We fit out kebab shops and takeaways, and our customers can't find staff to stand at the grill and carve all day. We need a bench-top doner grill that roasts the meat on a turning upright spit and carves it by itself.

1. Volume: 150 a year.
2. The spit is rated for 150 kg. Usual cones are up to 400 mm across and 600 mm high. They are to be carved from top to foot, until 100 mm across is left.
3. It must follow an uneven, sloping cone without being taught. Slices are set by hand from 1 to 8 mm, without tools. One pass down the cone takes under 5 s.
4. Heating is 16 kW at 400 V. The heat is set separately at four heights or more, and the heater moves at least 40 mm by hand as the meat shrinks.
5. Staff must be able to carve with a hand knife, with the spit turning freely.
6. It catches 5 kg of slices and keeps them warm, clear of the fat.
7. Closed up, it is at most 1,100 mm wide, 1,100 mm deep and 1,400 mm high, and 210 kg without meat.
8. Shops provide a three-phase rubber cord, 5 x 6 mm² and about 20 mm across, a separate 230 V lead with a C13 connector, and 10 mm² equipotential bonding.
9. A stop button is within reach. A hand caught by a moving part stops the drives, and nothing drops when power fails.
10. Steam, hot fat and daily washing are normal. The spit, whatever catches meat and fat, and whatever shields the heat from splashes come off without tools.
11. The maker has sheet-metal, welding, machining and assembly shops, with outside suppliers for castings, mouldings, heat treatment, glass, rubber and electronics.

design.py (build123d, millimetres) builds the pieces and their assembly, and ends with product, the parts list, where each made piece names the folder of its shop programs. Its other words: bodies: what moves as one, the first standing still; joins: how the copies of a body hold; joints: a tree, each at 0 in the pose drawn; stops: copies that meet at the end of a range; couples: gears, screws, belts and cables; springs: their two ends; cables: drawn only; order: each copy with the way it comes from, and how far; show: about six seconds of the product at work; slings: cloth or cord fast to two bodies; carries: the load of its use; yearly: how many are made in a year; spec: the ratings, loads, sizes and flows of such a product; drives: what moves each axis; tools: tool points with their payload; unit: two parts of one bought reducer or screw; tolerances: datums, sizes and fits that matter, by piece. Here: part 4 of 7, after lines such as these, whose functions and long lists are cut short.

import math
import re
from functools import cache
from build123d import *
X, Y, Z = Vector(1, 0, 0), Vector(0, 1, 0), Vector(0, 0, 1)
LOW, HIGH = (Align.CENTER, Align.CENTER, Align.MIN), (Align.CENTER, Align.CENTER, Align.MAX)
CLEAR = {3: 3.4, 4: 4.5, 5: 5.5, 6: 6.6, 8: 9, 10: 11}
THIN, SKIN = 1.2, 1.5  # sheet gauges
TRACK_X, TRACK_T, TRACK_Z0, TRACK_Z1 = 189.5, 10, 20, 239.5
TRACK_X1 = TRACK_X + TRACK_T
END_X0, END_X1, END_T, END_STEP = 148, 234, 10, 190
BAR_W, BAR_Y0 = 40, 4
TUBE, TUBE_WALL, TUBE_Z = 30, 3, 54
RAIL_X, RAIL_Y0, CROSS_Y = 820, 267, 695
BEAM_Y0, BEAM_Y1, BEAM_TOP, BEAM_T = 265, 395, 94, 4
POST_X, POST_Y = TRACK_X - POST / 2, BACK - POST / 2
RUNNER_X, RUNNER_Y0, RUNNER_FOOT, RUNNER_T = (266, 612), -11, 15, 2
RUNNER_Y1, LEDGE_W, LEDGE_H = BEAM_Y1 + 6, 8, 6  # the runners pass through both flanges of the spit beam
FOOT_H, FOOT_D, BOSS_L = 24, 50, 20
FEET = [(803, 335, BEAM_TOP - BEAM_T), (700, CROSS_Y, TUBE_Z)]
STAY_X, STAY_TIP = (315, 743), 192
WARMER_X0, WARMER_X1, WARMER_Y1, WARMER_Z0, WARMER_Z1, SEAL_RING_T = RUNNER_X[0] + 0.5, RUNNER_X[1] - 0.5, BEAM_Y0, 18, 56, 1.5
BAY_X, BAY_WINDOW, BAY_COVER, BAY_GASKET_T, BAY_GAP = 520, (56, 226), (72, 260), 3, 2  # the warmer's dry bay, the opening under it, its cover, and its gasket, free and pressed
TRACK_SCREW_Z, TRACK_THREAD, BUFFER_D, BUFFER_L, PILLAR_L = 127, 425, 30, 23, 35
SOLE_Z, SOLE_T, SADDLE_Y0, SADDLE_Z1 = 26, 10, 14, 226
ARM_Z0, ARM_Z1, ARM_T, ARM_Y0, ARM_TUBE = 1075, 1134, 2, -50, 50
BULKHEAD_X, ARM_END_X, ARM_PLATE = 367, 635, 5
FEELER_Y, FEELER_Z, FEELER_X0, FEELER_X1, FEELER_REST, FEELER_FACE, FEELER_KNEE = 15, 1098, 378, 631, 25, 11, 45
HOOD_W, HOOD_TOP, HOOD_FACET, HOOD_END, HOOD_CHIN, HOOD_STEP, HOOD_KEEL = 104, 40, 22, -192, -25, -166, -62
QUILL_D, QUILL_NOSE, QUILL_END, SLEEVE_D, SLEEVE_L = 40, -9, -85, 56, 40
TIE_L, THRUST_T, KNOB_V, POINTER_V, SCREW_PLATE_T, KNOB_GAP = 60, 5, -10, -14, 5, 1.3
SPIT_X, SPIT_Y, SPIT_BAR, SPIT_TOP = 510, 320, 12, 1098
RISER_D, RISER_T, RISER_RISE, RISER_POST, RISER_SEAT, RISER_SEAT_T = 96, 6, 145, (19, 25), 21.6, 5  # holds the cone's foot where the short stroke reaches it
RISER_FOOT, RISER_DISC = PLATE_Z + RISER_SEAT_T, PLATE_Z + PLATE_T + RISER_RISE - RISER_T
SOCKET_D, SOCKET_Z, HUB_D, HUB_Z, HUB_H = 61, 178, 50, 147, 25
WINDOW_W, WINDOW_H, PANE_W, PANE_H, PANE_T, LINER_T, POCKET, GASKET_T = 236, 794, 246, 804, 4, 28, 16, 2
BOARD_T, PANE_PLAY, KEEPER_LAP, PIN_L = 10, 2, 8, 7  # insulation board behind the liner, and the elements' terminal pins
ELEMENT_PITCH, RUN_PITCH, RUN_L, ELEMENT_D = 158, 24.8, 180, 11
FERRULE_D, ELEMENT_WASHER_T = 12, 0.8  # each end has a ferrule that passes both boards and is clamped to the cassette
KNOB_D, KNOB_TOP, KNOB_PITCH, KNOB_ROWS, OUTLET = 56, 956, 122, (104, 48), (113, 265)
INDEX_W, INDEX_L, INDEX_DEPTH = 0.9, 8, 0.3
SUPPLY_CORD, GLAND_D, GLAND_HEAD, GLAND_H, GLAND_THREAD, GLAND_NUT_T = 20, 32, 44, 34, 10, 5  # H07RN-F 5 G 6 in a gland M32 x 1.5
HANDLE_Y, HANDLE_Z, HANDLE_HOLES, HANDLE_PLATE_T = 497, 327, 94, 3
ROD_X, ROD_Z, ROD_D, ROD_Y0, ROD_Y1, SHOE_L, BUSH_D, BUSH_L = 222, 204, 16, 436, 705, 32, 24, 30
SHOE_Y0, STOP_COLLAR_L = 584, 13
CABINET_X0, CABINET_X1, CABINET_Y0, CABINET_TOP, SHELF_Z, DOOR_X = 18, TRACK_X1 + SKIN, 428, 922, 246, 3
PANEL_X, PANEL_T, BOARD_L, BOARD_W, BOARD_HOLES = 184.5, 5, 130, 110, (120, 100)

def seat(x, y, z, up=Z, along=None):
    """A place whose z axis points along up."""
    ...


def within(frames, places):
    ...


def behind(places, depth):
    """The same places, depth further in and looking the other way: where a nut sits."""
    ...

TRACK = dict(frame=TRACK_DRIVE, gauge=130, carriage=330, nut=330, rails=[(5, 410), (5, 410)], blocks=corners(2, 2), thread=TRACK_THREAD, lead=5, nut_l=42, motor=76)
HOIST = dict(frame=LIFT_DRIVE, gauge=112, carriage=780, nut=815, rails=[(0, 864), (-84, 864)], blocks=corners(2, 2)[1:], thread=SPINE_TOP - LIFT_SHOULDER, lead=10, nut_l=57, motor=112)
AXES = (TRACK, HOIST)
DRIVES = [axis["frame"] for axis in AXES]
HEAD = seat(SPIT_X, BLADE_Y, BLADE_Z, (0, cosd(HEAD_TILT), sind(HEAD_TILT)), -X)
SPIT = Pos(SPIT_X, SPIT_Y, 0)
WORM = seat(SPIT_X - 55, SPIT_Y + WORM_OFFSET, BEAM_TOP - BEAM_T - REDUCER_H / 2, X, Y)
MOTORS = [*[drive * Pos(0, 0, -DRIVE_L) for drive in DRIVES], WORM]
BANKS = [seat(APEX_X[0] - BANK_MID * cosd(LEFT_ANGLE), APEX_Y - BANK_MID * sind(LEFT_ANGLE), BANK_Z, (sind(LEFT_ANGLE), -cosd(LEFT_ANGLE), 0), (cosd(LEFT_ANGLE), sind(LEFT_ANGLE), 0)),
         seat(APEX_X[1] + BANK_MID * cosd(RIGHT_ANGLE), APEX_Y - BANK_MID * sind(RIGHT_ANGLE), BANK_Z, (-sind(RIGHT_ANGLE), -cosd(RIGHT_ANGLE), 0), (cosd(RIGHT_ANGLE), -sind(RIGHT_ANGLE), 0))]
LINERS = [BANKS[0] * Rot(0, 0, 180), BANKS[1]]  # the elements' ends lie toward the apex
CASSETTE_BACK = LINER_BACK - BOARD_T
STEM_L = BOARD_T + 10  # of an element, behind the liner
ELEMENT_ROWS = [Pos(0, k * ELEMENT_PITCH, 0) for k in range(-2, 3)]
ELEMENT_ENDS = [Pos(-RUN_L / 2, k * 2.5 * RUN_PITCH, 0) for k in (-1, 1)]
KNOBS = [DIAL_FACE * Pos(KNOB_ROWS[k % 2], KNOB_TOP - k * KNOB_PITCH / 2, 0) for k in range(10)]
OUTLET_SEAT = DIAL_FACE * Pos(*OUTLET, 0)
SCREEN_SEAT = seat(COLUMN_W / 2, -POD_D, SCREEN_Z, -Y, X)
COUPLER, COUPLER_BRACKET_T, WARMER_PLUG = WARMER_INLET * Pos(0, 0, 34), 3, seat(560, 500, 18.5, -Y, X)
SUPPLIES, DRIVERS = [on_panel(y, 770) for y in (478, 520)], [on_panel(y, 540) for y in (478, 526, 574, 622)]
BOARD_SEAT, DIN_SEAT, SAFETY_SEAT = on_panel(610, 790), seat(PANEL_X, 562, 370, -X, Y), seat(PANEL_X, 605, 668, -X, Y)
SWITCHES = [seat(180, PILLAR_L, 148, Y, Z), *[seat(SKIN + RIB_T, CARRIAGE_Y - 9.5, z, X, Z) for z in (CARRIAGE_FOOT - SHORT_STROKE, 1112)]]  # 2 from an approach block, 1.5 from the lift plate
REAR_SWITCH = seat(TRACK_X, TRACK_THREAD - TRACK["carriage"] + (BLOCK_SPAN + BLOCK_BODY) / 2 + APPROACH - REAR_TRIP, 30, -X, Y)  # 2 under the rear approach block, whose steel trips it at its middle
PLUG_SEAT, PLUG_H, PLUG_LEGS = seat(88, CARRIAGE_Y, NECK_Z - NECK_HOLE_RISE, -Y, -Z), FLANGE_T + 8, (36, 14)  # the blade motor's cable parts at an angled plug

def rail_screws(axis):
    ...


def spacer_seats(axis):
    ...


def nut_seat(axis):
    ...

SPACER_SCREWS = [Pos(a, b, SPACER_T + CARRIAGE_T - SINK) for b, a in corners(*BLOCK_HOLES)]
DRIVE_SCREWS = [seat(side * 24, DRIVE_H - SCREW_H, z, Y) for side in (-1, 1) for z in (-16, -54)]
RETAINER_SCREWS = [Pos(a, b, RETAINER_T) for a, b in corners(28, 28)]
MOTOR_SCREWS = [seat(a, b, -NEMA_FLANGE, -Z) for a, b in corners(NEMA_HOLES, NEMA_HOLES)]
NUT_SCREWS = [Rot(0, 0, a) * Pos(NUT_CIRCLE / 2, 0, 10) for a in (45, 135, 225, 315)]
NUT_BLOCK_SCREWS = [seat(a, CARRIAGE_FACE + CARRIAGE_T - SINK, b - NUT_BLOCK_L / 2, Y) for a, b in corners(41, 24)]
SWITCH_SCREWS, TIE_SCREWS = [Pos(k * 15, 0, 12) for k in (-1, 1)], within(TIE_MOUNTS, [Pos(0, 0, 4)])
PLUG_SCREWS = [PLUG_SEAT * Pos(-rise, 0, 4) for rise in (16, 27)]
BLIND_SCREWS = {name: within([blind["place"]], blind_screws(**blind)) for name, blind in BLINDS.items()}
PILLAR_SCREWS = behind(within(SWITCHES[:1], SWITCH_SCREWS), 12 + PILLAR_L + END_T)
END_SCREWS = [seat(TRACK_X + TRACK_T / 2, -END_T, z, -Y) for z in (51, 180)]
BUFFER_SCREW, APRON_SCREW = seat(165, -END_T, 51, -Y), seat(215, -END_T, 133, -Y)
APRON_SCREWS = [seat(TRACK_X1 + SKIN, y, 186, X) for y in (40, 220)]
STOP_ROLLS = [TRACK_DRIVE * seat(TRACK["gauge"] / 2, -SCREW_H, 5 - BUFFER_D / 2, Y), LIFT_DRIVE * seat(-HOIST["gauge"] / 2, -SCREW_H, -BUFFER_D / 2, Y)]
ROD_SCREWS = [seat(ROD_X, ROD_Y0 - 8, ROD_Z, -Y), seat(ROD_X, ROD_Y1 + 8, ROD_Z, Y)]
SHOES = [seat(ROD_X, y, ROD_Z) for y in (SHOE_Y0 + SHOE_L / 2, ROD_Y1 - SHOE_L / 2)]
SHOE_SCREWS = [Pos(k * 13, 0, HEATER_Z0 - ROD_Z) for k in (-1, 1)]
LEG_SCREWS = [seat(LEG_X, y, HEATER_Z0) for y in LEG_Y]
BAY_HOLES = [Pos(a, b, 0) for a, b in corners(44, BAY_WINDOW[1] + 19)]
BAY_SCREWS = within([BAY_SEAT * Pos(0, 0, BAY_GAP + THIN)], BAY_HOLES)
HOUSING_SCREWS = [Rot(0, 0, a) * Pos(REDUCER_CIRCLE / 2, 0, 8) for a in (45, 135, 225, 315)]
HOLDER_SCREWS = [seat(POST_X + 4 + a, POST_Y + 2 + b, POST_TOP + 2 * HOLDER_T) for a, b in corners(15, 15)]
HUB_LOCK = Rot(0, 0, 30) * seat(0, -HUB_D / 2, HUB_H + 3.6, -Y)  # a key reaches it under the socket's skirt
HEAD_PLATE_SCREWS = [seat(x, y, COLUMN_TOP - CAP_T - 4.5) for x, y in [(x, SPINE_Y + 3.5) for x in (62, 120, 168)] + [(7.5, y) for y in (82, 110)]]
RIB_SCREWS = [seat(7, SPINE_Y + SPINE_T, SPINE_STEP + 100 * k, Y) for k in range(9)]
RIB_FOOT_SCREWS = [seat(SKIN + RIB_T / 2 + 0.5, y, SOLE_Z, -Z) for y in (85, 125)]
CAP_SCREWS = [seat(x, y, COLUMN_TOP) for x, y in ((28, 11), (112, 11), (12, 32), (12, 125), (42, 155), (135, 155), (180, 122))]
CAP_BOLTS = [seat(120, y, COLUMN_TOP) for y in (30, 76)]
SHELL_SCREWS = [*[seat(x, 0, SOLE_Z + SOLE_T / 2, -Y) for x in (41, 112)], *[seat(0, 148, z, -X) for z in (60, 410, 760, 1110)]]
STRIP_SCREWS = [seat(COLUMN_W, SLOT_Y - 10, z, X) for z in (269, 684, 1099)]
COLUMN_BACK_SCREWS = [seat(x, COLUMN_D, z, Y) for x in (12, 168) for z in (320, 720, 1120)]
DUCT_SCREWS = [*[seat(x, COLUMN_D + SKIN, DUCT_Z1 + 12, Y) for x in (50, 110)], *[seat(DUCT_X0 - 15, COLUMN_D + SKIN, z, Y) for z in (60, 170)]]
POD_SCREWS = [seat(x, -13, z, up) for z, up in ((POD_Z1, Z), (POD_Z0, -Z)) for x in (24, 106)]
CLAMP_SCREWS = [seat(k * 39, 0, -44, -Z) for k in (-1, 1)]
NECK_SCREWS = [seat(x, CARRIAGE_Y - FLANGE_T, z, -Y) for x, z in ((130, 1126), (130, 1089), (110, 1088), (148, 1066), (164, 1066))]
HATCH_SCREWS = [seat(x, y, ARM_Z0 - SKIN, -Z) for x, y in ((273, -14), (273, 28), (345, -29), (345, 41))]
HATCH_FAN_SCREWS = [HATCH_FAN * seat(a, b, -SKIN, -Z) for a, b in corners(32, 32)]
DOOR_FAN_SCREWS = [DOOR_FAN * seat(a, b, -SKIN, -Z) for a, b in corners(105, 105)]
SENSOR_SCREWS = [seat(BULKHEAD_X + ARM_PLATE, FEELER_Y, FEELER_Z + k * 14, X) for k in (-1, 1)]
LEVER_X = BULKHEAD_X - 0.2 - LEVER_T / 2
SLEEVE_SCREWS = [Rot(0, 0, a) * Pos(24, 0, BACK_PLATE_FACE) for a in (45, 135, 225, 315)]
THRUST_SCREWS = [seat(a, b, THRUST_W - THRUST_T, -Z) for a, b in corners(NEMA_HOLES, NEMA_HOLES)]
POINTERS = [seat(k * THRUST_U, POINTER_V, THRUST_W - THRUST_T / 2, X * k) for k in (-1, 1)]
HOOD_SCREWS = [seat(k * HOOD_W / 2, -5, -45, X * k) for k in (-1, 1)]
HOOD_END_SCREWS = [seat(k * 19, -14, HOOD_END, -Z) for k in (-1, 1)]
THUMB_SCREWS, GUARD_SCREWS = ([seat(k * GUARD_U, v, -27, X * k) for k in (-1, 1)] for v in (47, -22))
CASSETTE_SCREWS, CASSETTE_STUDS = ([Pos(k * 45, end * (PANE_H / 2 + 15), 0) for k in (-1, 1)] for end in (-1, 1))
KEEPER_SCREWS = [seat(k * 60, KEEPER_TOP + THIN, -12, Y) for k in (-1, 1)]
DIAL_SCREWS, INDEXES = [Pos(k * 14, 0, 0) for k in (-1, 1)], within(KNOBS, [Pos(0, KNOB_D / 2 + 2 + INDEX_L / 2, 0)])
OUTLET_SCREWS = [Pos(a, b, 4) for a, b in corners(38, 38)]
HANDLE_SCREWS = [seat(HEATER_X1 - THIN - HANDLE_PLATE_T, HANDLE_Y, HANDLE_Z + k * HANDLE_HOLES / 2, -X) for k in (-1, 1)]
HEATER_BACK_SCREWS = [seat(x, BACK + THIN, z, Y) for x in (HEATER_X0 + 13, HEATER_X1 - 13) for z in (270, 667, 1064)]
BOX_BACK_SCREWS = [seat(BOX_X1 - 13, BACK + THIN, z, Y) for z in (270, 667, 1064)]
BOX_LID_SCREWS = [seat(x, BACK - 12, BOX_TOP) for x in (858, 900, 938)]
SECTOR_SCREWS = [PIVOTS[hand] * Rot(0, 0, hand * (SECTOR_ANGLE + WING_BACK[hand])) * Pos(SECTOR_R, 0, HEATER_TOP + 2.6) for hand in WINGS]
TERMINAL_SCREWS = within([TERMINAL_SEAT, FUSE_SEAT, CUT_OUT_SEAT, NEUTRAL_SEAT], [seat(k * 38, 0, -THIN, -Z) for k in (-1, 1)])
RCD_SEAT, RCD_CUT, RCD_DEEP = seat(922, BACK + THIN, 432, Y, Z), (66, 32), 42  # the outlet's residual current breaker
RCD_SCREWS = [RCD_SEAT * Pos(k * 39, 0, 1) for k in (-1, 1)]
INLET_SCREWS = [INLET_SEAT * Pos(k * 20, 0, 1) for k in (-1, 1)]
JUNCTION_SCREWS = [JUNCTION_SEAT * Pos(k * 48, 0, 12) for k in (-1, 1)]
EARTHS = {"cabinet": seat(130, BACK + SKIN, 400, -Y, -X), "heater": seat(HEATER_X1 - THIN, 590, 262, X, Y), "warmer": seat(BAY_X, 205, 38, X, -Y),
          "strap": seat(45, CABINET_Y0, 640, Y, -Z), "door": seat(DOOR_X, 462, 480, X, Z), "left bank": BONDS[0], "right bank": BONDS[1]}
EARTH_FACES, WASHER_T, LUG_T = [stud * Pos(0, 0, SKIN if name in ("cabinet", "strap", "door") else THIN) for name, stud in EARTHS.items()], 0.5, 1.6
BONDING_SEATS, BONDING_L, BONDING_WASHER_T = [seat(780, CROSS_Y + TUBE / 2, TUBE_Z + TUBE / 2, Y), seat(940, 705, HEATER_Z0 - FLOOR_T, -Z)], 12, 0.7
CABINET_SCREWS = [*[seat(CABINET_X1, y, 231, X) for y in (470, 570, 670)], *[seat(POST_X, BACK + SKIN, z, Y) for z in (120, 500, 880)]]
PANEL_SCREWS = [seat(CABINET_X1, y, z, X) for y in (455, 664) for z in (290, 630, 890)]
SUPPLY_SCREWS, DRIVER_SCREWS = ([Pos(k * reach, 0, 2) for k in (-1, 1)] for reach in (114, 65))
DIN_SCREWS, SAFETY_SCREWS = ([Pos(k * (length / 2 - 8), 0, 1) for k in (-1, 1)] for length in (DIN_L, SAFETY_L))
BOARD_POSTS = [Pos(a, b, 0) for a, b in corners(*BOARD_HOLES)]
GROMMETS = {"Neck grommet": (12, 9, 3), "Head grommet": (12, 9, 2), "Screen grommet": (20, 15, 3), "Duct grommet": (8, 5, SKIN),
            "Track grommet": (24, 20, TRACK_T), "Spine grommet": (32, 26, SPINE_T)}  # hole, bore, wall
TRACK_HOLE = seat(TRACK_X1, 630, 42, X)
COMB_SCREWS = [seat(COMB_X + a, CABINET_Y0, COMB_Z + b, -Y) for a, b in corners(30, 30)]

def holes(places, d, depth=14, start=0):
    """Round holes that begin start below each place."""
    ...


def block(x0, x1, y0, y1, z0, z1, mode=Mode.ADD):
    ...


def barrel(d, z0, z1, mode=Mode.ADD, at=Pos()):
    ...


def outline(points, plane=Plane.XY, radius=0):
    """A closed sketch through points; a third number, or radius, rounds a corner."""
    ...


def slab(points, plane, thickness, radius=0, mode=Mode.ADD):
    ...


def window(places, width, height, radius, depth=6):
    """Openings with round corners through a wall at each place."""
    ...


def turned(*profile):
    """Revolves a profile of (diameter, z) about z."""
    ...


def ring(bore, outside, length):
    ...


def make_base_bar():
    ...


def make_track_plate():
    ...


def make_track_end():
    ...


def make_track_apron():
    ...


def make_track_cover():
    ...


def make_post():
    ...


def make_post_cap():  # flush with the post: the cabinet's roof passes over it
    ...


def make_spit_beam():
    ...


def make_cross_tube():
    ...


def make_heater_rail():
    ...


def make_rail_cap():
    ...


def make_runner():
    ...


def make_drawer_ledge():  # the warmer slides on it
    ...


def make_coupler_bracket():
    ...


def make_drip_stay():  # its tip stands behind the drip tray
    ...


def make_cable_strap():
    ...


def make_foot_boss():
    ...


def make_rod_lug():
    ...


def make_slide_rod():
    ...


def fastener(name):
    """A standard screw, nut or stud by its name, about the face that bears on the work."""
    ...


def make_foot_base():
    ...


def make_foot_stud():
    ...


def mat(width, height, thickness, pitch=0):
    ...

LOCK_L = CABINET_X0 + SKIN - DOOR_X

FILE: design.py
def make_lock():
    with BuildPart() as lock:
        turned((14.2, 3), (20, 3), (24, 0), (19, 0), (19, 0.5 - LOCK_L), (12.1, 0.5 - LOCK_L), (12.1, 1), (14.2, 1))
        for k in (-1, 1):
            block(-10, 10, *sorted((k * 8, k * 10)), -LOCK_L, 0, Mode.SUBTRACT)
    return lock.part


def make_lock_plug():
    with BuildPart() as plug:
        turned((0, 3), (14, 3), (14, 1.05), (12, 1.05), (12, -LOCK_L), (0, -LOCK_L))
        block(-4, 4, -1, 1, -2, 3, Mode.SUBTRACT)
    return plug.part


def make_lock_tongue():
    with BuildPart() as tongue:
        with BuildSketch(Plane.XY.offset(-LOCK_L)):
            SlotCenterPoint((10, 0), (0, 0), 16)
        extrude(amount=-2.5)
    return tongue.part


def hinge_half(pin):
    with BuildPart() as half:
        barrel(8, 0, 30)
        block(0.5, 9, 0, 4.5, 0, 30) if pin else block(-9, -0.5, 0, 4.5, 0, 30)
        barrel(5, 30, 48) if pin else barrel(5.1, 0, 20, Mode.SUBTRACT)
    return half.part


def make_pane():
    return mat(PANE_W, PANE_H, PANE_T)


def make_liner():
    with BuildPart() as liner:
        Box(PANE_W - 2, PANE_H - 2, LINER_T - GASKET_T, align=LOW)
        with Locations((0, 0, LINER_T)):
            Box(WINDOW_W - 12, WINDOW_H - 10, POCKET, align=HIGH, mode=Mode.SUBTRACT)
        holes(within(ELEMENT_ROWS, ELEMENT_ENDS), FERRULE_D + 1, LINER_T, -LINER_T)
    return liner.part


def make_insulation_board():
    with BuildPart() as board:
        Box(PANE_W - 2, PANE_H - 2, BOARD_T, align=HIGH)
        holes(within(ELEMENT_ROWS, ELEMENT_ENDS), FERRULE_D + 1, BOARD_T)
    return board.part


def make_terminal_cap():  # screws onto an element's pin; the lead enters at its side
    with BuildPart() as cap:
        turned((4, 0), (12, 0), (12, PIN_L + 1), (10, PIN_L + 2), (0, PIN_L + 2), (0, PIN_L + 0.5), (4, PIN_L + 0.5))
        holes([seat(0, 6, PIN_L / 2, Y)], 3.4, 12)
    return cap.part


def make_pane_gasket():
    with BuildPart() as gasket:
        Box(PANE_W - 2, PANE_H - 2, GASKET_T, align=HIGH)
        Box(WINDOW_W - 12, WINDOW_H - 10, GASKET_T, align=HIGH, mode=Mode.SUBTRACT)
    return gasket.part


def make_element():  # z from the liner's back
    z, half, turn = LINER_T - POCKET + ELEMENT_D / 2, RUN_L / 2, RUN_PITCH / 2
    with BuildPart() as element:
        with BuildLine() as path:
            start = (-half - 5, -2.5 * RUN_PITCH, z)
            for k in range(5):
                way, y = (-1) ** k, (k - 2.5) * RUN_PITCH
                x = way * (half - turn)
                Line(start, (x, y, z))
                start = (x, y + RUN_PITCH, z)
                ThreePointArc((x, y, z), (way * half, y + turn, z), start)
            Line(start, (-half - 5, 2.5 * RUN_PITCH, z))
        with BuildSketch(Plane((-half - 5, -2.5 * RUN_PITCH, z), z_dir=X)):
            Circle(ELEMENT_D / 2)
        sweep(path=path.line)
        for end in ELEMENT_ENDS:
            barrel(FERRULE_D, -BOARD_T, z, at=end)
            barrel(8, -STEM_L, -BOARD_T, at=end)
            barrel(4, -STEM_L - PIN_L, -STEM_L, at=end)
    return element.part


def make_knob():
    with BuildPart() as knob:
        turned((40, 0.8), (KNOB_D, 0.8), (KNOB_D, 4), (KNOB_D - 8, 9), (0, 9), (0, 3.5), (40, 3.5))
        with BuildSketch(Plane.XY.offset(9)):
            RectangleRounded(15, 40, 3)
        extrude(amount=21, taper=4)
        with Locations(*[Rot(0, 0, angle) * Pos(0, KNOB_D / 2 - 5.5, 9) for angle in range(-45, 46, 15)]):
            Box(0.8, 3.5, INDEX_DEPTH, align=HIGH, mode=Mode.SUBTRACT)
        add(Pos(0, 0, -THIN) * make_energy_regulator_shaft(), mode=Mode.SUBTRACT)
    return knob.part


def make_outlet():
    with BuildPart() as outlet:
        with BuildSketch():
            RectangleRounded(50, 50, 5)
        extrude(amount=4)
        turned((0, -28), (39, -28), (39, 4), (45, 4), (45, 13), (41, 16), (0, 16))
        block(-12, 12, 18, 30, 2, 14)
        holes(OUTLET_SCREWS, CLEAR[3])
    return outlet.part


def make_outlet_breaker():
    with BuildPart() as breaker:
        with BuildSketch():
            RectangleRounded(RCD_CUT[0] + 22, RCD_CUT[1] + 8, 4)
        extrude(amount=1)
        with BuildSketch():
            RectangleRounded(RCD_CUT[0] - 0.4, RCD_CUT[1] - 0.4, 2)
        extrude(amount=-RCD_DEEP)
        for k in (-1, 1):
            barrel(16, 1, 2.8, at=Pos(k * 12, 0, 0))  # test and reset, under a membrane
        holes([RCD_SEAT.inverse() * place for place in RCD_SCREWS], CLEAR[3])
    return breaker.part


def make_handle():
    a = HANDLE_HOLES / 2
    with BuildPart() as handle:
        extrude(outline([(-a - 12, 0), (-a + 2, 45, 9), (a - 2, 45, 9), (a + 12, 0), (a - 8, 0), (a - 13, 32, 5), (-a + 13, 32, 5), (-a + 8, 0)], Plane.XZ), 10, both=True)
        holes([seat(k * a, 0, 0, -Z) for k in (-1, 1)], 6, 12)
    return handle.part


def make_terminal_block():
    with BuildPart() as strip:
        Box(64, 30, 24, align=LOW)
        Box(86, 16, 8, align=LOW)
        holes([Pos(k * 38, 0, 8) for k in (-1, 1)], 4)
        holes([Pos(12 * k, b, 24) for k in range(-2, 3) for b in (-8, 8)], 6, 6)
    return strip.part


NEUTRAL_WAYS = [Pos(10 * (k // 2) - 25, 6 * (-1) ** k, 22) for k in range(12)]


def make_neutral_bar():
    with BuildPart() as bar:
        Box(64, 26, 22, align=LOW)
        Box(86, 16, 8, align=LOW)
        holes([Pos(k * 38, 0, 8) for k in (-1, 1)], 4)
        holes(NEUTRAL_WAYS, 5, 4)
    return bar.part


def make_blade_plug():  # both halves, locked, on their foot
    down, across = seat(0, 0, PLUG_H, X), seat(0, 0, PLUG_H, Y)
    with BuildPart() as plug:
        block(-33, 20, -9, 9, 0, 4)
        block(-8, 8, -6, 6, 0, PLUG_H)
        barrel(17, -9, PLUG_LEGS[0], at=down)
        barrel(19, 12, 28, at=down)
        barrel(14, 0, PLUG_LEGS[1], at=across)
        holes([PLUG_SEAT.inverse() * place for place in PLUG_SCREWS], CLEAR[4])
    return plug.part


def make_stop_collar():
    with BuildPart() as collar:
        add(ring(ROD_D, 34, STOP_COLLAR_L))
        block(0, 17, -0.8, 0.8, 0, STOP_COLLAR_L, Mode.SUBTRACT)
    return collar.part


def make_fuse_block():
    with BuildPart() as unit:
        Box(64, 50, 40, align=LOW)
        Box(86, 16, 8, align=LOW)
        holes([Pos(k * 38, 0, 8) for k in (-1, 1)], 4)
        for k in range(4):
            barrel(12, 40, 46, at=Pos(15 * k - 22.5, 8, 0))
    return unit.part


def make_cut_out():
    with BuildPart() as unit:
        Box(54, 40, 34, align=LOW)
        Box(86, 16, 8, align=LOW)
        barrel(8, 34, 40, at=Pos(0, -12, 0))
        holes([Pos(k * 38, 0, 8) for k in (-1, 1)], 4)
    return unit.part


def make_inlet():
    with BuildPart() as inlet:
        with BuildSketch():
            RectangleRounded(50, 56, 5)
        extrude(amount=1)
        with BuildSketch():
            RectangleRounded(27.6, 47.6, 2)
        extrude(amount=-30)
        slab([(-12, -22), (12, -22), (12, -11), (7, -6), (-7, -6), (-12, -11)], Plane.XY.offset(-16), 17, mode=Mode.SUBTRACT)  # takes a C13 connector
        block(-9, 9, 8, 21, 1, 2.2)
        holes([Pos(k * 20, 0, 1) for k in (-1, 1)], CLEAR[3])
    return inlet.part


def make_earth_lug():
    with BuildPart() as lug:
        barrel(8, 0, LUG_T)
        block(0, 8, -2, 2, 0, LUG_T)
        barrel(4.2, 7, 14, at=seat(0, 0, 2.1, X))
        barrel(4.3, 0, LUG_T, Mode.SUBTRACT)
    return lug.part


def grommet(hole, bore, wall):
    """Push-in grommet; its inner lip has a lead-in."""
    with BuildPart() as part:
        turned((bore, 2), (hole + 3, 2), (hole + 4, 1), (hole + 4, 0), (hole, 0), (hole, -wall), (hole + 2, -wall), (hole + 2, -wall - 0.5), (hole - 1, -wall - 2), (bore, -wall - 2))
    return part.part


def edging(width, height, radius, wall):
    """Edge strip round an opening for cables."""
    with BuildPart() as strip:
        for lip, z, length in ((2, 0, 1), (0, -wall, wall), (1, -wall - 1, 1)):
            with BuildSketch(Plane.XY.offset(z)):
                RectangleRounded(width + 2 * lip, height + 2 * lip, radius + lip)
                RectangleRounded(width - 2, height - 2, radius - 1, mode=Mode.SUBTRACT)
            extrude(amount=length)
    return strip.part


def make_junction_box():
    with BuildPart() as box:
        Box(84, 24, 22, align=LOW)
        Box(106, 12, 12, align=LOW)
        holes([Pos(k * 48, 0, 12) for k in (-1, 1)], CLEAR[4])
    return box.part


def make_gland():
    neck, cap = GLAND_HEAD - 6, GLAND_HEAD - 1
    with BuildPart() as gland:
        turned((SUPPLY_CORD, -GLAND_THREAD), (GLAND_D, -GLAND_THREAD), (GLAND_D, 0), (GLAND_HEAD, 0), (GLAND_HEAD, 5), (neck, 5), (neck, 9), (cap, 9), (cap, GLAND_H - 4), (cap - 8, GLAND_H), (SUPPLY_CORD, GLAND_H))
    return gland.part


def make_warmer_inlet():  # its flared mouth draws the drawer onto the coupler
    with BuildPart() as inlet:
        turned((0, -8), (16, -8), (16, 0), (22, 0), (22, 22), (20, 22), (14.6, 17), (14.6, 3), (0, 3))
    return inlet.part


def make_warmer_coupler():
    with BuildPart() as coupler:
        turned((0, -29), (12, -29), (14, -27), (14, -6), (22, -6), (22, 0), (16, 0), (16, 10), (14, 10), (14, 20), (10, 26), (0, 26))
    return coupler.part


def make_mains_plug():  # CEE 7/7
    with BuildPart() as plug:
        turned((0, -46), (11, -46), (14, -32), (30, -24), (37, -18), (37, 0), (0, 0))
        for k in (-1, 1):
            barrel(4.8, 0, 19, at=Pos(k * 9.5, 0, 0))
    return plug.part


def make_bay_gasket():  # as thick as it is before the cover presses it
    with BuildPart() as gasket:
        with Locations((0, 0, BAY_GAP / 2)):
            Box(BAY_COVER[0] - 4 * THIN, BAY_COVER[1], BAY_GASKET_T)
        window([Pos()], *BAY_WINDOW, 4)
        holes(within([Pos(0, 0, BAY_GASKET_T)], BAY_HOLES), 9)
    return gasket.part


def make_warmer_element():
    with BuildPart() as element:
        with BuildLine(Plane.XZ) as path:
            Line((-20, -8), (-20, -200))
            ThreePointArc((-20, -200), (0, -220), (20, -200))
            Line((20, -200), (20, -8))
        with BuildSketch(Plane.XY.offset(-8)):
            with Locations((-20, 0)):
                Circle(4.25)
        sweep(path=path.line)
        for k in (-1, 1):
            barrel(20, -8, -THIN - SEAL_RING_T, at=Pos(k * 20, 0, 0))
            barrel(14, -8, 10, at=Pos(k * 20, 0, 0))
            barrel(4, 10, 20, at=Pos(k * 20, 0, 0))
    return element.part


def make_warmer_head():
    with BuildPart() as head:
        with BuildSketch():
            RectangleRounded(76, 24, 3)
        extrude(amount=36)
        block(-35, 35, -10.8, 10.8, 0, 20, Mode.SUBTRACT)
    return head.part


def make_pilot_lamp():
    with BuildPart() as lamp:
        turned((0, -26), (12, -26), (12, 0), (15, 0), (15, 2), (10, 4), (0, 4))
    return lamp.part


MEAT = [(70, RISER_DISC + RISER_T), (82, 460), (88, 490), (94, 545), (104, 600), (108, 660), (113, 720), (114, 780), (118, 840), (119, 900), (111, 945), (86, 968)]


def make_meat():
    with BuildPart() as meat:
        with BuildSketch(Plane.XZ):
            with BuildLine():
                Spline(*MEAT)
                Polyline(MEAT[-1], (0, MEAT[-1][1] + 4), (0, MEAT[0][1]), MEAT[0])
            make_face()
        revolve(axis=Axis.Z)
        Box(SPIT_BAR, SPIT_BAR, SPIT_TOP, align=LOW, mode=Mode.SUBTRACT)
    return meat.part


# Catalogue units

EMERGENCY_STOP_D = 22  # threaded body in the hole
EMERGENCY_STOP_COLLAR = 29.5  # collar diameter
EMERGENCY_STOP_COLLAR_H = 11  # collar height
EMERGENCY_STOP_HEAD = 40  # mushroom head diameter
EMERGENCY_STOP_HEAD_H = 19  # head height
EMERGENCY_STOP_RISE = 39  # head's top above the panel, without a key
EMERGENCY_STOP_TRAVEL = 5  # travel to the latch
EMERGENCY_STOP_KEY_D = 0  # lock barrel in the head, 0 for twist release
EMERGENCY_STOP_PANEL = 2  # panel thickness that it is drawn for
EMERGENCY_STOP_MAX_PANEL = 5  # thickest panel
EMERGENCY_STOP_NUT = 29  # fixing ring diameter
EMERGENCY_STOP_NUT_H = 6  # fixing ring height
EMERGENCY_STOP_DEEP = 47  # depth behind the panel's front, without solder tabs
EMERGENCY_STOP_BLOCK_W = 10  # width of one contact block
EMERGENCY_STOP_BLOCK_L = 38  # length of the contact blocks
EMERGENCY_STOP_BLOCKS = 2  # contact blocks side by side
EMERGENCY_STOP_SCREW = 5.5  # head of a terminal screw, turned from behind (0: solder tabs)
EMERGENCY_STOP_TERM_W = 0  # solder tab's width (0: screw terminals)
EMERGENCY_STOP_TERM_T = 0  # solder tab's thickness
EMERGENCY_STOP_TERM_L = 0  # solder tab's length


def make_emergency_stop_body():
    with BuildPart() as body:
        Cylinder(EMERGENCY_STOP_COLLAR / 2, EMERGENCY_STOP_COLLAR_H, align=(Align.CENTER, Align.CENTER, Align.MIN))
        fillet(body.edges().group_by(Axis.Z)[-1], 1.2)
        Cylinder(EMERGENCY_STOP_D / 2, EMERGENCY_STOP_MAX_PANEL + EMERGENCY_STOP_NUT_H + 2, rotation=(180, 0, 0), align=(Align.CENTER, Align.CENTER, Align.MIN))
        with Locations((0, 0, EMERGENCY_STOP_COLLAR_H)):
            Cylinder(0.41 * EMERGENCY_STOP_D + 0.15, 2 * EMERGENCY_STOP_TRAVEL + 2, mode=Mode.SUBTRACT)  # the head's stem slides here
    return body.part


def make_emergency_stop_head():
    with BuildPart() as head:
        with Locations((0, 0, EMERGENCY_STOP_RISE - EMERGENCY_STOP_HEAD_H / 2)):
            Cylinder(EMERGENCY_STOP_HEAD / 2, EMERGENCY_STOP_HEAD_H)
        fillet(head.edges().group_by(Axis.Z)[-1], 0.5 * EMERGENCY_STOP_HEAD_H)
        fillet(head.edges().group_by(Axis.Z)[0], 1.5)
        with Locations((0, 0, EMERGENCY_STOP_COLLAR_H - 0.8)):
            Cylinder(0.41 * EMERGENCY_STOP_D, EMERGENCY_STOP_RISE - EMERGENCY_STOP_COLLAR_H - 2, align=(Align.CENTER, Align.CENTER, Align.MIN))
        if EMERGENCY_STOP_KEY_D:
            with Locations((0, 0, EMERGENCY_STOP_RISE - 1)):
                Cylinder(EMERGENCY_STOP_KEY_D / 2, 5, align=(Align.CENTER, Align.CENTER, Align.MIN))
            with Locations((0, 0, EMERGENCY_STOP_RISE + 4)):
                Box(2, 0.55 * EMERGENCY_STOP_KEY_D, 6, mode=Mode.SUBTRACT)  # keyway
        else:
            with BuildSketch(Plane.XY.offset(EMERGENCY_STOP_RISE)):  # arrows that show the way to turn
                for a in (0, 120, 240):
                    SlotArc(CenterArc((0, 0), 0.19 * EMERGENCY_STOP_HEAD, a, 60), 0.035 * EMERGENCY_STOP_HEAD)
                    with Locations(Location((0.19 * EMERGENCY_STOP_HEAD * math.cos(math.radians(a)), 0.19 * EMERGENCY_STOP_HEAD * math.sin(math.radians(a)), 0), (0, 0, a + 30))):
                        RegularPolygon(0.07 * EMERGENCY_STOP_HEAD, 3)
            extrude(amount=-0.7, mode=Mode.SUBTRACT)
    return head.part


def make_emergency_stop_nut():
    with BuildPart() as nut:
        with Locations((0, 0, -EMERGENCY_STOP_PANEL - EMERGENCY_STOP_NUT_H / 2)):
            Cylinder(EMERGENCY_STOP_NUT / 2, EMERGENCY_STOP_NUT_H)
            with PolarLocations(EMERGENCY_STOP_NUT / 2, 12):
                Cylinder(0.05 * EMERGENCY_STOP_NUT, EMERGENCY_STOP_NUT_H, mode=Mode.SUBTRACT)
            Cylinder(EMERGENCY_STOP_D / 2, EMERGENCY_STOP_NUT_H, mode=Mode.SUBTRACT)
    return nut.part


def make_emergency_stop_contacts():
    top = -EMERGENCY_STOP_MAX_PANEL - EMERGENCY_STOP_NUT_H - 2
    with BuildPart() as contacts:
        with Locations((0, 0, top - 3)):
            Box(EMERGENCY_STOP_COLLAR, EMERGENCY_STOP_COLLAR, 6)  # coupling on the body's end
        fillet(contacts.edges().filter_by(Axis.Z), 2)
        with Locations((0, 0, (top - 6 - EMERGENCY_STOP_DEEP) / 2)):
            with GridLocations(EMERGENCY_STOP_BLOCK_W, 0, EMERGENCY_STOP_BLOCKS, 1):
                Box(EMERGENCY_STOP_BLOCK_W - 0.3, EMERGENCY_STOP_BLOCK_L, EMERGENCY_STOP_DEEP + top - 6)
        if EMERGENCY_STOP_SCREW:
            with GridLocations(EMERGENCY_STOP_BLOCK_W, EMERGENCY_STOP_BLOCK_L, EMERGENCY_STOP_BLOCKS, 2):
                with Locations((0, 0, 8 - EMERGENCY_STOP_DEEP)):
                    Box(4.5, 12, 4.5, mode=Mode.SUBTRACT)  # the wire goes in at the block's end
            with GridLocations(EMERGENCY_STOP_BLOCK_W, EMERGENCY_STOP_BLOCK_L - 10, EMERGENCY_STOP_BLOCKS, 2):
                with Locations((0, 0, -EMERGENCY_STOP_DEEP)):
                    Cylinder(EMERGENCY_STOP_SCREW / 2 + 0.5, 6, mode=Mode.SUBTRACT)
                with Locations((0, 0, 2.2 - EMERGENCY_STOP_DEEP)):
                    Cylinder(EMERGENCY_STOP_SCREW / 2, 2.4)  # terminal screw, sunk
                with Locations((0, 0, 1 - EMERGENCY_STOP_DEEP)):
                    Box(EMERGENCY_STOP_SCREW, 1, 1.6, mode=Mode.SUBTRACT)
        else:
            with Locations((0, 0, -EMERGENCY_STOP_DEEP - EMERGENCY_STOP_TERM_L / 2)):
                with GridLocations(EMERGENCY_STOP_BLOCK_W, EMERGENCY_STOP_BLOCK_L - 1.6 * EMERGENCY_STOP_TERM_W, EMERGENCY_STOP_BLOCKS, 2):
                    Box(EMERGENCY_STOP_TERM_W, EMERGENCY_STOP_TERM_T, EMERGENCY_STOP_TERM_L)
    return contacts.part


ENERGY_REGULATOR_W = 40  # body width
ENERGY_REGULATOR_H = 46  # body height
ENERGY_REGULATOR_DEEP = 32  # body depth behind the panel, without terminals
ENERGY_REGULATOR_HOLES = 28  # distance between the M4 threaded holes
ENERGY_REGULATOR_SHAFT = 6  # shaft's diameter
ENERGY_REGULATOR_FLAT = 4.6  # shaft across its flat
ENERGY_REGULATOR_SHAFT_L = 23  # shaft's end above the front
ENERGY_REGULATOR_FLAT_L = 18  # flat's length
ENERGY_REGULATOR_TABS = [(-10, 15), (10, 15), (-10, -15), (10, -15), (0, 3)]  # terminals' places
ENERGY_REGULATOR_TAB = 6.3  # terminals' width
ENERGY_REGULATOR_TAB_L = 8  # terminals' length


def make_energy_regulator_body():
    down = (Align.CENTER, Align.CENTER, Align.MAX)
    with BuildPart() as body:
        with Locations((0, 0, -1.5)):
            Box(ENERGY_REGULATOR_W - 2, ENERGY_REGULATOR_H - 2, ENERGY_REGULATOR_DEEP - 1.5, align=down)
        fillet(body.edges().filter_by(Axis.Z), 3)
        chamfer(body.edges().group_by(Axis.Z)[0], 1)
        with Locations(*[(s * ENERGY_REGULATOR_HOLES / 2, 0, -1.5) for s in (-1, 1)]):
            Cylinder(3.2, 7, align=down, mode=Mode.SUBTRACT)  # room for the screws' ends
        with Locations((0, 0, -1.5)):
            Cylinder(5, 8, align=down, mode=Mode.SUBTRACT)
    return body.part

def make_energy_regulator_terminals():
    with BuildPart() as tabs:
        with Locations(*[(x, y, -ENERGY_REGULATOR_DEEP) for x, y in ENERGY_REGULATOR_TABS]):
            Box(ENERGY_REGULATOR_TAB, 0.8, ENERGY_REGULATOR_TAB_L, align=(Align.CENTER, Align.CENTER, Align.MAX))
        with Locations(*[Location((x, y, 3.5 - ENERGY_REGULATOR_DEEP - ENERGY_REGULATOR_TAB_L), (90, 0, 0)) for x, y in ENERGY_REGULATOR_TABS]):
            Cylinder(0.9, 2, mode=Mode.SUBTRACT)
    return tabs.part


def make_energy_regulator_front():
    down = (Align.CENTER, Align.CENTER, Align.MAX)
    with BuildPart() as front:
        Box(ENERGY_REGULATOR_W, ENERGY_REGULATOR_H, 1.5, align=down)
        fillet(front.edges().filter_by(Axis.Z), 3)
        with Locations(*[(0, s * (ENERGY_REGULATOR_H / 2 - 0.5), 0) for s in (-1, 1)]):
            Box(8, 1, 9, align=down)  # tongues folded over the body
        with Locations(*[(s * ENERGY_REGULATOR_HOLES / 2, 0, 0) for s in (-1, 1)]):
            Cylinder(3, 3, align=down)  # drawn collars, threaded M4
        Cylinder(4.5, 2, align=(Align.CENTER, Align.CENTER, Align.MIN))  # the shaft's bearing
        with Locations(*[(s * ENERGY_REGULATOR_HOLES / 2, 0, 0) for s in (-1, 1)]):
            Cylinder(2, 8, mode=Mode.SUBTRACT)
        Cylinder(ENERGY_REGULATOR_SHAFT / 2 + 0.1, 8, mode=Mode.SUBTRACT)
    return front.part


def make_energy_regulator_shaft():
    up = (Align.CENTER, Align.CENTER, Align.MIN)
    with BuildPart() as shaft:
        with Locations((0, 0, -8)):
            Cylinder(ENERGY_REGULATOR_SHAFT / 2, ENERGY_REGULATOR_SHAFT_L + 8, align=up)
        chamfer(shaft.edges().group_by(Axis.Z)[-1], 0.6)
        with Locations((0, ENERGY_REGULATOR_FLAT - ENERGY_REGULATOR_SHAFT / 2, ENERGY_REGULATOR_SHAFT_L - ENERGY_REGULATOR_FLAT_L)):
            Box(ENERGY_REGULATOR_SHAFT, ENERGY_REGULATOR_SHAFT, ENERGY_REGULATOR_FLAT_L, align=(Align.CENTER, Align.MIN, Align.MIN), mode=Mode.SUBTRACT)
    return shaft.part


TAPER_ROLLER_BEARING_BORE = 20  # bore
TAPER_ROLLER_BEARING_OD = 47  # outside diameter
TAPER_ROLLER_BEARING_T = 15.25  # width in all, back to back
TAPER_ROLLER_BEARING_B = 14  # width of the inner ring
TAPER_ROLLER_BEARING_CW = 12  # width of the outer ring
TAPER_ROLLER_BEARING_RI = 1  # inner ring: corner radius at the back, smallest
TAPER_ROLLER_BEARING_RO = 1.0  # outer ring: corner radius at the back, smallest
TAPER_ROLLER_BEARING_ROLLER = 6.3  # roller diameter, middle
TAPER_ROLLER_BEARING_N = 14  # rollers
TAPER_ROLLER_BEARING_ANGLE = 13.134  # outer raceway from the axis
TAPER_ROLLER_BEARING_LEAN = 11.067  # roller axis from the shaft's axis
TAPER_ROLLER_BEARING_APEX = -77.809  # height where the cones meet
TAPER_ROLLER_BEARING_S = 87.262  # from there to the roller's middle


def make_taper_roller_bearing_outer_ring():
    slope = math.tan(math.radians(TAPER_ROLLER_BEARING_ANGLE))
    with BuildPart() as ring:
        Cylinder(TAPER_ROLLER_BEARING_OD / 2, TAPER_ROLLER_BEARING_CW, align=(Align.CENTER, Align.CENTER, Align.MIN))
        fillet(ring.edges().filter_by(GeomType.CIRCLE).sort_by(Axis.Z)[0], TAPER_ROLLER_BEARING_RO)
        Cone(0.04 - TAPER_ROLLER_BEARING_APEX * slope, 0.04 + (TAPER_ROLLER_BEARING_CW - TAPER_ROLLER_BEARING_APEX) * slope, TAPER_ROLLER_BEARING_CW, align=(Align.CENTER, Align.CENTER, Align.MIN), mode=Mode.SUBTRACT)
    return ring.part


def make_taper_roller_bearing_inner_ring():
    half = math.radians(TAPER_ROLLER_BEARING_ANGLE - TAPER_ROLLER_BEARING_LEAN)  # the roller's own taper
    slope = math.tan(math.radians(TAPER_ROLLER_BEARING_LEAN) - half)
    long = 0.68 * TAPER_ROLLER_BEARING_B
    low, high = TAPER_ROLLER_BEARING_T - 0.87 * TAPER_ROLLER_BEARING_B, TAPER_ROLLER_BEARING_T - 0.19 * TAPER_ROLLER_BEARING_B  # the raceway lies between two ribs
    r_low, r_high = (low - TAPER_ROLLER_BEARING_APEX) * slope + 0.05, (high - TAPER_ROLLER_BEARING_APEX) * slope + 0.05
    cage = (TAPER_ROLLER_BEARING_BORE + TAPER_ROLLER_BEARING_OD) / 4 + 0.2 * TAPER_ROLLER_BEARING_ROLLER
    flare = 0.41 * TAPER_ROLLER_BEARING_B * math.tan(math.radians(TAPER_ROLLER_BEARING_LEAN))
    with BuildPart() as ring:
        with Locations((0, 0, (low + high) / 2)):
            Cone(cage - flare, cage + flare, 0.82 * TAPER_ROLLER_BEARING_B)
            Cone(cage - flare - 0.12 * TAPER_ROLLER_BEARING_ROLLER, cage + flare - 0.12 * TAPER_ROLLER_BEARING_ROLLER, 0.82 * TAPER_ROLLER_BEARING_B, mode=Mode.SUBTRACT)
        with Locations(*[Rot(0, 0, 360 * k / TAPER_ROLLER_BEARING_N) * Pos(0, 0, TAPER_ROLLER_BEARING_APEX) * Rot(0, TAPER_ROLLER_BEARING_LEAN, 0) * Pos(0, 0, TAPER_ROLLER_BEARING_S) for k in range(TAPER_ROLLER_BEARING_N)]):
            Cone((TAPER_ROLLER_BEARING_S - long / 2) * math.tan(half), (TAPER_ROLLER_BEARING_S + long / 2) * math.tan(half), long)
        with BuildSketch(Plane.XZ):
            Polygon((TAPER_ROLLER_BEARING_BORE / 2, TAPER_ROLLER_BEARING_T - TAPER_ROLLER_BEARING_B), (r_low + 0.12 * TAPER_ROLLER_BEARING_ROLLER, TAPER_ROLLER_BEARING_T - TAPER_ROLLER_BEARING_B), (r_low + 0.12 * TAPER_ROLLER_BEARING_ROLLER, low), (r_low, low), (r_high, high),
                    (r_high + 0.35 * TAPER_ROLLER_BEARING_ROLLER, high), (r_high + 0.35 * TAPER_ROLLER_BEARING_ROLLER, TAPER_ROLLER_BEARING_T), (TAPER_ROLLER_BEARING_BORE / 2, TAPER_ROLLER_BEARING_T), align=None)
        revolve(axis=Axis.Z)
        fillet(ring.edges().filter_by(GeomType.CIRCLE).group_by(Axis.Z)[-1].sort_by(SortBy.RADIUS)[0], TAPER_ROLLER_BEARING_RI)
    return ring.part


# Screws, nuts and studs: what each set holds, its part and its places. Button screws have a locking patch; cap and set screws go in with thread locker, but for the hub cap's, which has a patch so that it can be worked.
IN_HEAD, ON_BEAM = [HEAD], SPIT * Pos(0, 0, BEAM_TOP)
BUTTON, CLINCH = "Thread lock button screw M4x8", "Clinch nut M4"
FASTENERS = {
    **{f"{name} {what}": entry for name, axis in (("track", TRACK), ("lift", HOIST)) for what, entry in {
        "rails": ("Cap screw M5x16", rail_screws(axis)),
        "blocks": ("Cap screw M5x30", within(spacer_seats(axis), SPACER_SCREWS)),
        "drive": ("Cap screw M5x65", within([axis["frame"]], DRIVE_SCREWS)),
        "retainer": ("Cap screw M4x10", within([axis["frame"]], RETAINER_SCREWS)),
        "motor": ("Cap screw M5x12", within([MOTORS[AXES.index(axis)]], MOTOR_SCREWS)),
        "nut": ("Cap screw M5x16", within([nut_seat(axis)], NUT_SCREWS)),
        "nut block": ("Cap screw M5x12", within([nut_seat(axis)], NUT_BLOCK_SCREWS)),
        "stop": ("Cap screw M10x30", [STOP_ROLLS[AXES.index(axis)] * Pos(0, 0, BUFFER_L)])}.items()},
    "feet": ("Nut M10", [seat(x, y, z - BOSS_L, -Z) for x, y, z in FEET]),
    "spit motor": ("Cap screw M5x12", within([WORM], MOTOR_SCREWS)),
    "spit housing": ("Cap screw M6x20", within([ON_BEAM], HOUSING_SCREWS)),
    "hub cap": ("Set screw M5x12", [SPIT * Pos(0, 0, HUB_Z) * HUB_LOCK]),
    "slide rod": ("Cap screw M8x16", ROD_SCREWS),
    "track end": ("Thread lock button screw M5x20", END_SCREWS),
    "buffer": ("Thread lock button screw M4x16", [BUFFER_SCREW]),
    "pillars": ("Thread lock button screw M4x16", PILLAR_SCREWS), "track switch": ("Cap screw M4x20", within(SWITCHES[:1], SWITCH_SCREWS)),
    "apron": (BUTTON, APRON_SCREWS), "apron front": ("Thread lock button screw M4x16", [APRON_SCREW]), "apron nut": (CLINCH, behind([APRON_SCREW], END_T + SKIN)),
    "warmer": (BUTTON, BAY_SCREWS), "warmer nuts": (CLINCH, behind(BAY_SCREWS, 2 * THIN + BAY_GAP)),
    "rear switch": ("Cap screw M4x20", within([REAR_SWITCH], SWITCH_SCREWS)), "blade plug": ("Cap screw M4x10", PLUG_SCREWS), "rib foot": ("Thread lock button screw M4x16", RIB_FOOT_SCREWS),
    **{f"{name} blind": ("Thread lock button screw M3x6", places) for name, places in BLIND_SCREWS.items()},
    "holder": ("Hexagon bolt M6x20", HOLDER_SCREWS),
    "column foot": ("Nut M6", [Pos(56, 24, SOLE_Z + SOLE_T)]),
    "rib": ("Cap screw M4x16", RIB_SCREWS), "lift switches": ("Cap screw M4x20", within(SWITCHES[1:], SWITCH_SCREWS)),
    "rib tie": ("Cap screw M4x10", TIE_SCREWS[:1]), "plate tie": ("Cap screw M4x10", TIE_SCREWS[1:]),
    "head plate": ("Cap screw M4x10", HEAD_PLATE_SCREWS),
    "cap": (BUTTON, CAP_SCREWS), "cap bolts": ("Hexagon bolt M6x10", CAP_BOLTS),
    "shell foot": ("Thread lock button screw M5x10", SHELL_SCREWS[:2]), "shell side": (BUTTON, SHELL_SCREWS[2:]),
    "strip": (BUTTON, STRIP_SCREWS), "strip nuts": (CLINCH, behind(STRIP_SCREWS, 2 * SKIN)),
    "column back": (BUTTON, COLUMN_BACK_SCREWS), "chain cover": (BUTTON, DUCT_SCREWS),
    "pod": (BUTTON, POD_SCREWS), "pod nuts": (CLINCH, behind(POD_SCREWS, 2 * SKIN)),
    "panel clamps": ("Cap screw M3x6", within([SCREEN_SEAT], CLAMP_SCREWS)),
    "neck": ("Cap screw M6x16", NECK_SCREWS),
    "lever": ("Set screw M4x5", [seat(LEVER_X, FEELER_Y, FEELER_Z - 3.975 - 5, -Z)]),
    "sensor": ("Cap screw M3x25", SENSOR_SCREWS),
    "hatch": ("Thread lock button screw M3x6", HATCH_SCREWS), "hatch nuts": ("Clinch nut M3", behind(HATCH_SCREWS, SKIN + ARM_T)), "arm fan": ("Thread lock button screw M3x10", HATCH_FAN_SCREWS),
    "sleeve": ("Thread lock button screw M4x12", within(IN_HEAD, SLEEVE_SCREWS)),
    "thrust plate": ("Cap screw M5x12", within(IN_HEAD, THRUST_SCREWS)), "pointers": ("Cap screw M3x6", within(IN_HEAD, POINTERS)),
    "hood": (BUTTON, within(IN_HEAD, HOOD_SCREWS)), "hood end": ("Thread lock button screw M3x6", within(IN_HEAD, HOOD_END_SCREWS)),
    "guard": (BUTTON, within(IN_HEAD, GUARD_SCREWS)),
    "cabinet": (BUTTON, CABINET_SCREWS), "backplate studs": ("Clinch stud M4x20", behind(PANEL_SCREWS, 0)), "backplate": ("Nut M4", behind(PANEL_SCREWS, CABINET_X1 - PANEL_X)),
    "inlet": ("Thread lock button screw M3x10", INLET_SCREWS), "inlet nuts": ("Nut M3", behind(INLET_SCREWS, 1 + SKIN)), "junction box": ("Cap screw M4x20", JUNCTION_SCREWS),
    **{f"{name} earth": ("Earth stud M4x10", [stud]) for name, stud in EARTHS.items()},
    **{f"{name} earth nut": ("Nut M4", [face * Pos(0, 0, WASHER_T + LUG_T)]) for name, face in zip(EARTHS, EARTH_FACES)},
    **{f"bonding nut {n}": ("Nut M6", [stud * Pos(0, 0, BONDING_WASHER_T)]) for n, stud in enumerate(BONDING_SEATS, 1)},
    "units": (BUTTON, within(SUPPLIES, SUPPLY_SCREWS) + within(DRIVERS, DRIVER_SCREWS) + within([DIN_SEAT], DIN_SCREWS) + within([SAFETY_SEAT], SAFETY_SCREWS)),
    "board": ("Thread lock button screw M3x6", within([BOARD_SEAT * Pos(0, 0, 11.6)], BOARD_POSTS)),
    "comb": (BUTTON, COMB_SCREWS), "comb nuts": (CLINCH, behind(COMB_SCREWS, 2 * SKIN)),
    "door fan": ("Thread lock button screw M4x16", DOOR_FAN_SCREWS),
    "shoes": ("Thread lock button screw M5x10", within(SHOES, SHOE_SCREWS)), "legs": ("Thread lock button screw M8x16", LEG_SCREWS),
    "cassette studs": ("Clinch stud M4x10", behind(within(BANKS, CASSETTE_STUDS), 0)),
    "cassette stud nuts": ("Nut M4", behind(within(BANKS, CASSETTE_STUDS), 2 * THIN)),
    "cassettes": (BUTTON, within(BANKS, CASSETTE_SCREWS)),
    **{f"{side} cassette {what}": entry for side, bank, liner in zip(("left", "right"), BANKS, LINERS) for what, entry in {
        "nuts": (CLINCH, behind(within([bank], CASSETTE_SCREWS), 2 * THIN)),
        "elements": ("Nut M8", behind(within([liner], within(ELEMENT_ROWS, ELEMENT_ENDS)), THIN + ELEMENT_WASHER_T - CASSETTE_BACK))}.items()},
    "keepers": (BUTTON, within(BANKS, KEEPER_SCREWS)), "keeper nuts": (CLINCH, behind(within(BANKS, KEEPER_SCREWS), THIN + SKIN)),
    "regulators": (BUTTON, within(KNOBS, DIAL_SCREWS)),
    "outlet": ("Thread lock button screw M3x10", within([OUTLET_SEAT], OUTLET_SCREWS)), "outlet nuts": ("Nut M3", behind(within([OUTLET_SEAT], OUTLET_SCREWS), 4 + THIN)),
    "breaker": ("Thread lock button screw M3x10", RCD_SCREWS), "breaker nuts": ("Nut M3", behind(RCD_SCREWS, 1 + THIN)),
    "handle": ("Cap screw M6x12", HANDLE_SCREWS), "terminal block": (BUTTON, TERMINAL_SCREWS),
    "heater back": (BUTTON, HEATER_BACK_SCREWS), "left wall nuts": (CLINCH, behind(HEATER_BACK_SCREWS[:3], 2 * THIN)), "right wall nuts": (CLINCH, behind(HEATER_BACK_SCREWS[3:], 2 * THIN)),
    "box back": (BUTTON, BOX_BACK_SCREWS), "box nuts": (CLINCH, behind(BOX_BACK_SCREWS, 2 * THIN)),
    "box lid": ("Cap screw M4x10", BOX_LID_SCREWS), "box lid nuts": (CLINCH, behind(BOX_LID_SCREWS, SKIN + THIN)),
    "sectors": ("Thread lock button screw M5x10", SECTOR_SCREWS), "roof nuts": ("Clinch nut M5", behind(SECTOR_SCREWS, 2.6 + SKIN)),
}


def fasteners(name):
    return [place * fastener(name) for part, places in FASTENERS.values() if part == name for place in places]


def at_each(places, piece):
    return [place * piece for place in places]


if __name__ == "__main__":
    feet = [Pos(x, y, 0) for x, y, _ in FEET]
    runner_y = (RUNNER_Y1 + RUNNER_Y0) / 2
    fixed_bearings = within(DRIVES, [Pos(0, 0, -8), Pos(0, 0, -16)])
    end_bearings = [axis["frame"] * Pos(0, 0, axis["thread"]) for axis in AXES]
    spindle_bearings = [HEAD * Pos(0, 0, z) for z in (-25, -42)]
    plunger = seat(ARM_END_X + ARM_PLATE, FEELER_Y, FEELER_Z, X, Y)
    pivot_at = lambda x: seat(x, FEELER_Y, FEELER_Z, X, Y)
    blade_motor = HEAD * Pos(0, 0, QUILL_END)
    thickness_screw = HEAD * seat(0, KNOB_V, HOOD_END, -Z)
    hub_top = HUB_Z + HUB_H
    regulators = [knob * Pos(0, 0, -THIN) for knob in KNOBS]
    assembly = Compound(children=[
        Pos(TRACK_X1 - BAR_W, BAR_Y0, 0) * make_base_bar(),  # Base bar-1
        Pos() * make_track_plate(),  # Track plate-1
        Pos() * make_track_end(),  # Track end-1
        Pos() * make_track_apron(),  # Track apron-1
        Pos() * make_track_cover(),  # Track cover-1
        Pos(POST_X, POST_Y, TRACK_Z0) * make_post(),  # Post-1
        Pos() * make_post_cap(),  # Post cap-1
        Pos() * make_cable_strap(),  # Cable strap-1
        TRACK_HOLE * grommet(*GROMMETS["Track grommet"]),  # Track grommet-1
        Pos() * make_spit_beam(),  # Spit beam-1
        seat(TRACK_X1, CROSS_Y, TUBE_Z + TUBE / 2, X, Y) * make_cross_tube(),  # Cross tube-1
        seat(RAIL_X + TUBE / 2, RAIL_Y0, TUBE_Z + TUBE / 2, Y, X) * make_heater_rail(),  # Heater rail-1
        seat(RAIL_X, RAIL_Y0, TUBE_Z, -Y, X) * make_rail_cap(),  # Rail cap-1
        *at_each([Pos(RUNNER_X[0], runner_y, 0), Pos(RUNNER_X[1], runner_y, 0) * Rot(0, 0, 180)], make_runner()),  # Runner
        *at_each([Pos(x, 0, WARMER_Z0 - LEDGE_H / 2) * Rot(0, turn, 0) for x, turn in zip(RUNNER_X, (0, 180))], make_drawer_ledge()),  # Drawer ledge
        COUPLER * make_coupler_bracket(),  # Coupler bracket-1
        COUPLER * make_warmer_coupler(),  # Warmer coupler-1
        COUPLER * Pos(0, 0, COUPLER_BRACKET_T) * ring(16, 22, 4),  # Warmer coupler nut-1
        WARMER_PLUG * make_mains_plug(),  # Warmer plug-1
        *at_each([Pos(x, 0, 0) for x in STAY_X], make_drip_stay()),  # Drip stay
        *at_each([Pos(x, y, z - BOSS_L) for x, y, z in FEET], make_foot_boss()),  # Foot boss
        *at_each(feet, make_foot_base()),  # Levelling foot
        *at_each(feet, make_foot_stud()),  # Levelling stud
        *at_each([seat(ROD_X, y, ROD_Z, -Y, X) for y in (ROD_Y0, ROD_Y1 + 8)], make_rod_lug()),  # Rod lug
        seat(ROD_X, ROD_Y0, ROD_Z, Y) * make_slide_rod(),  # Slide rod-1
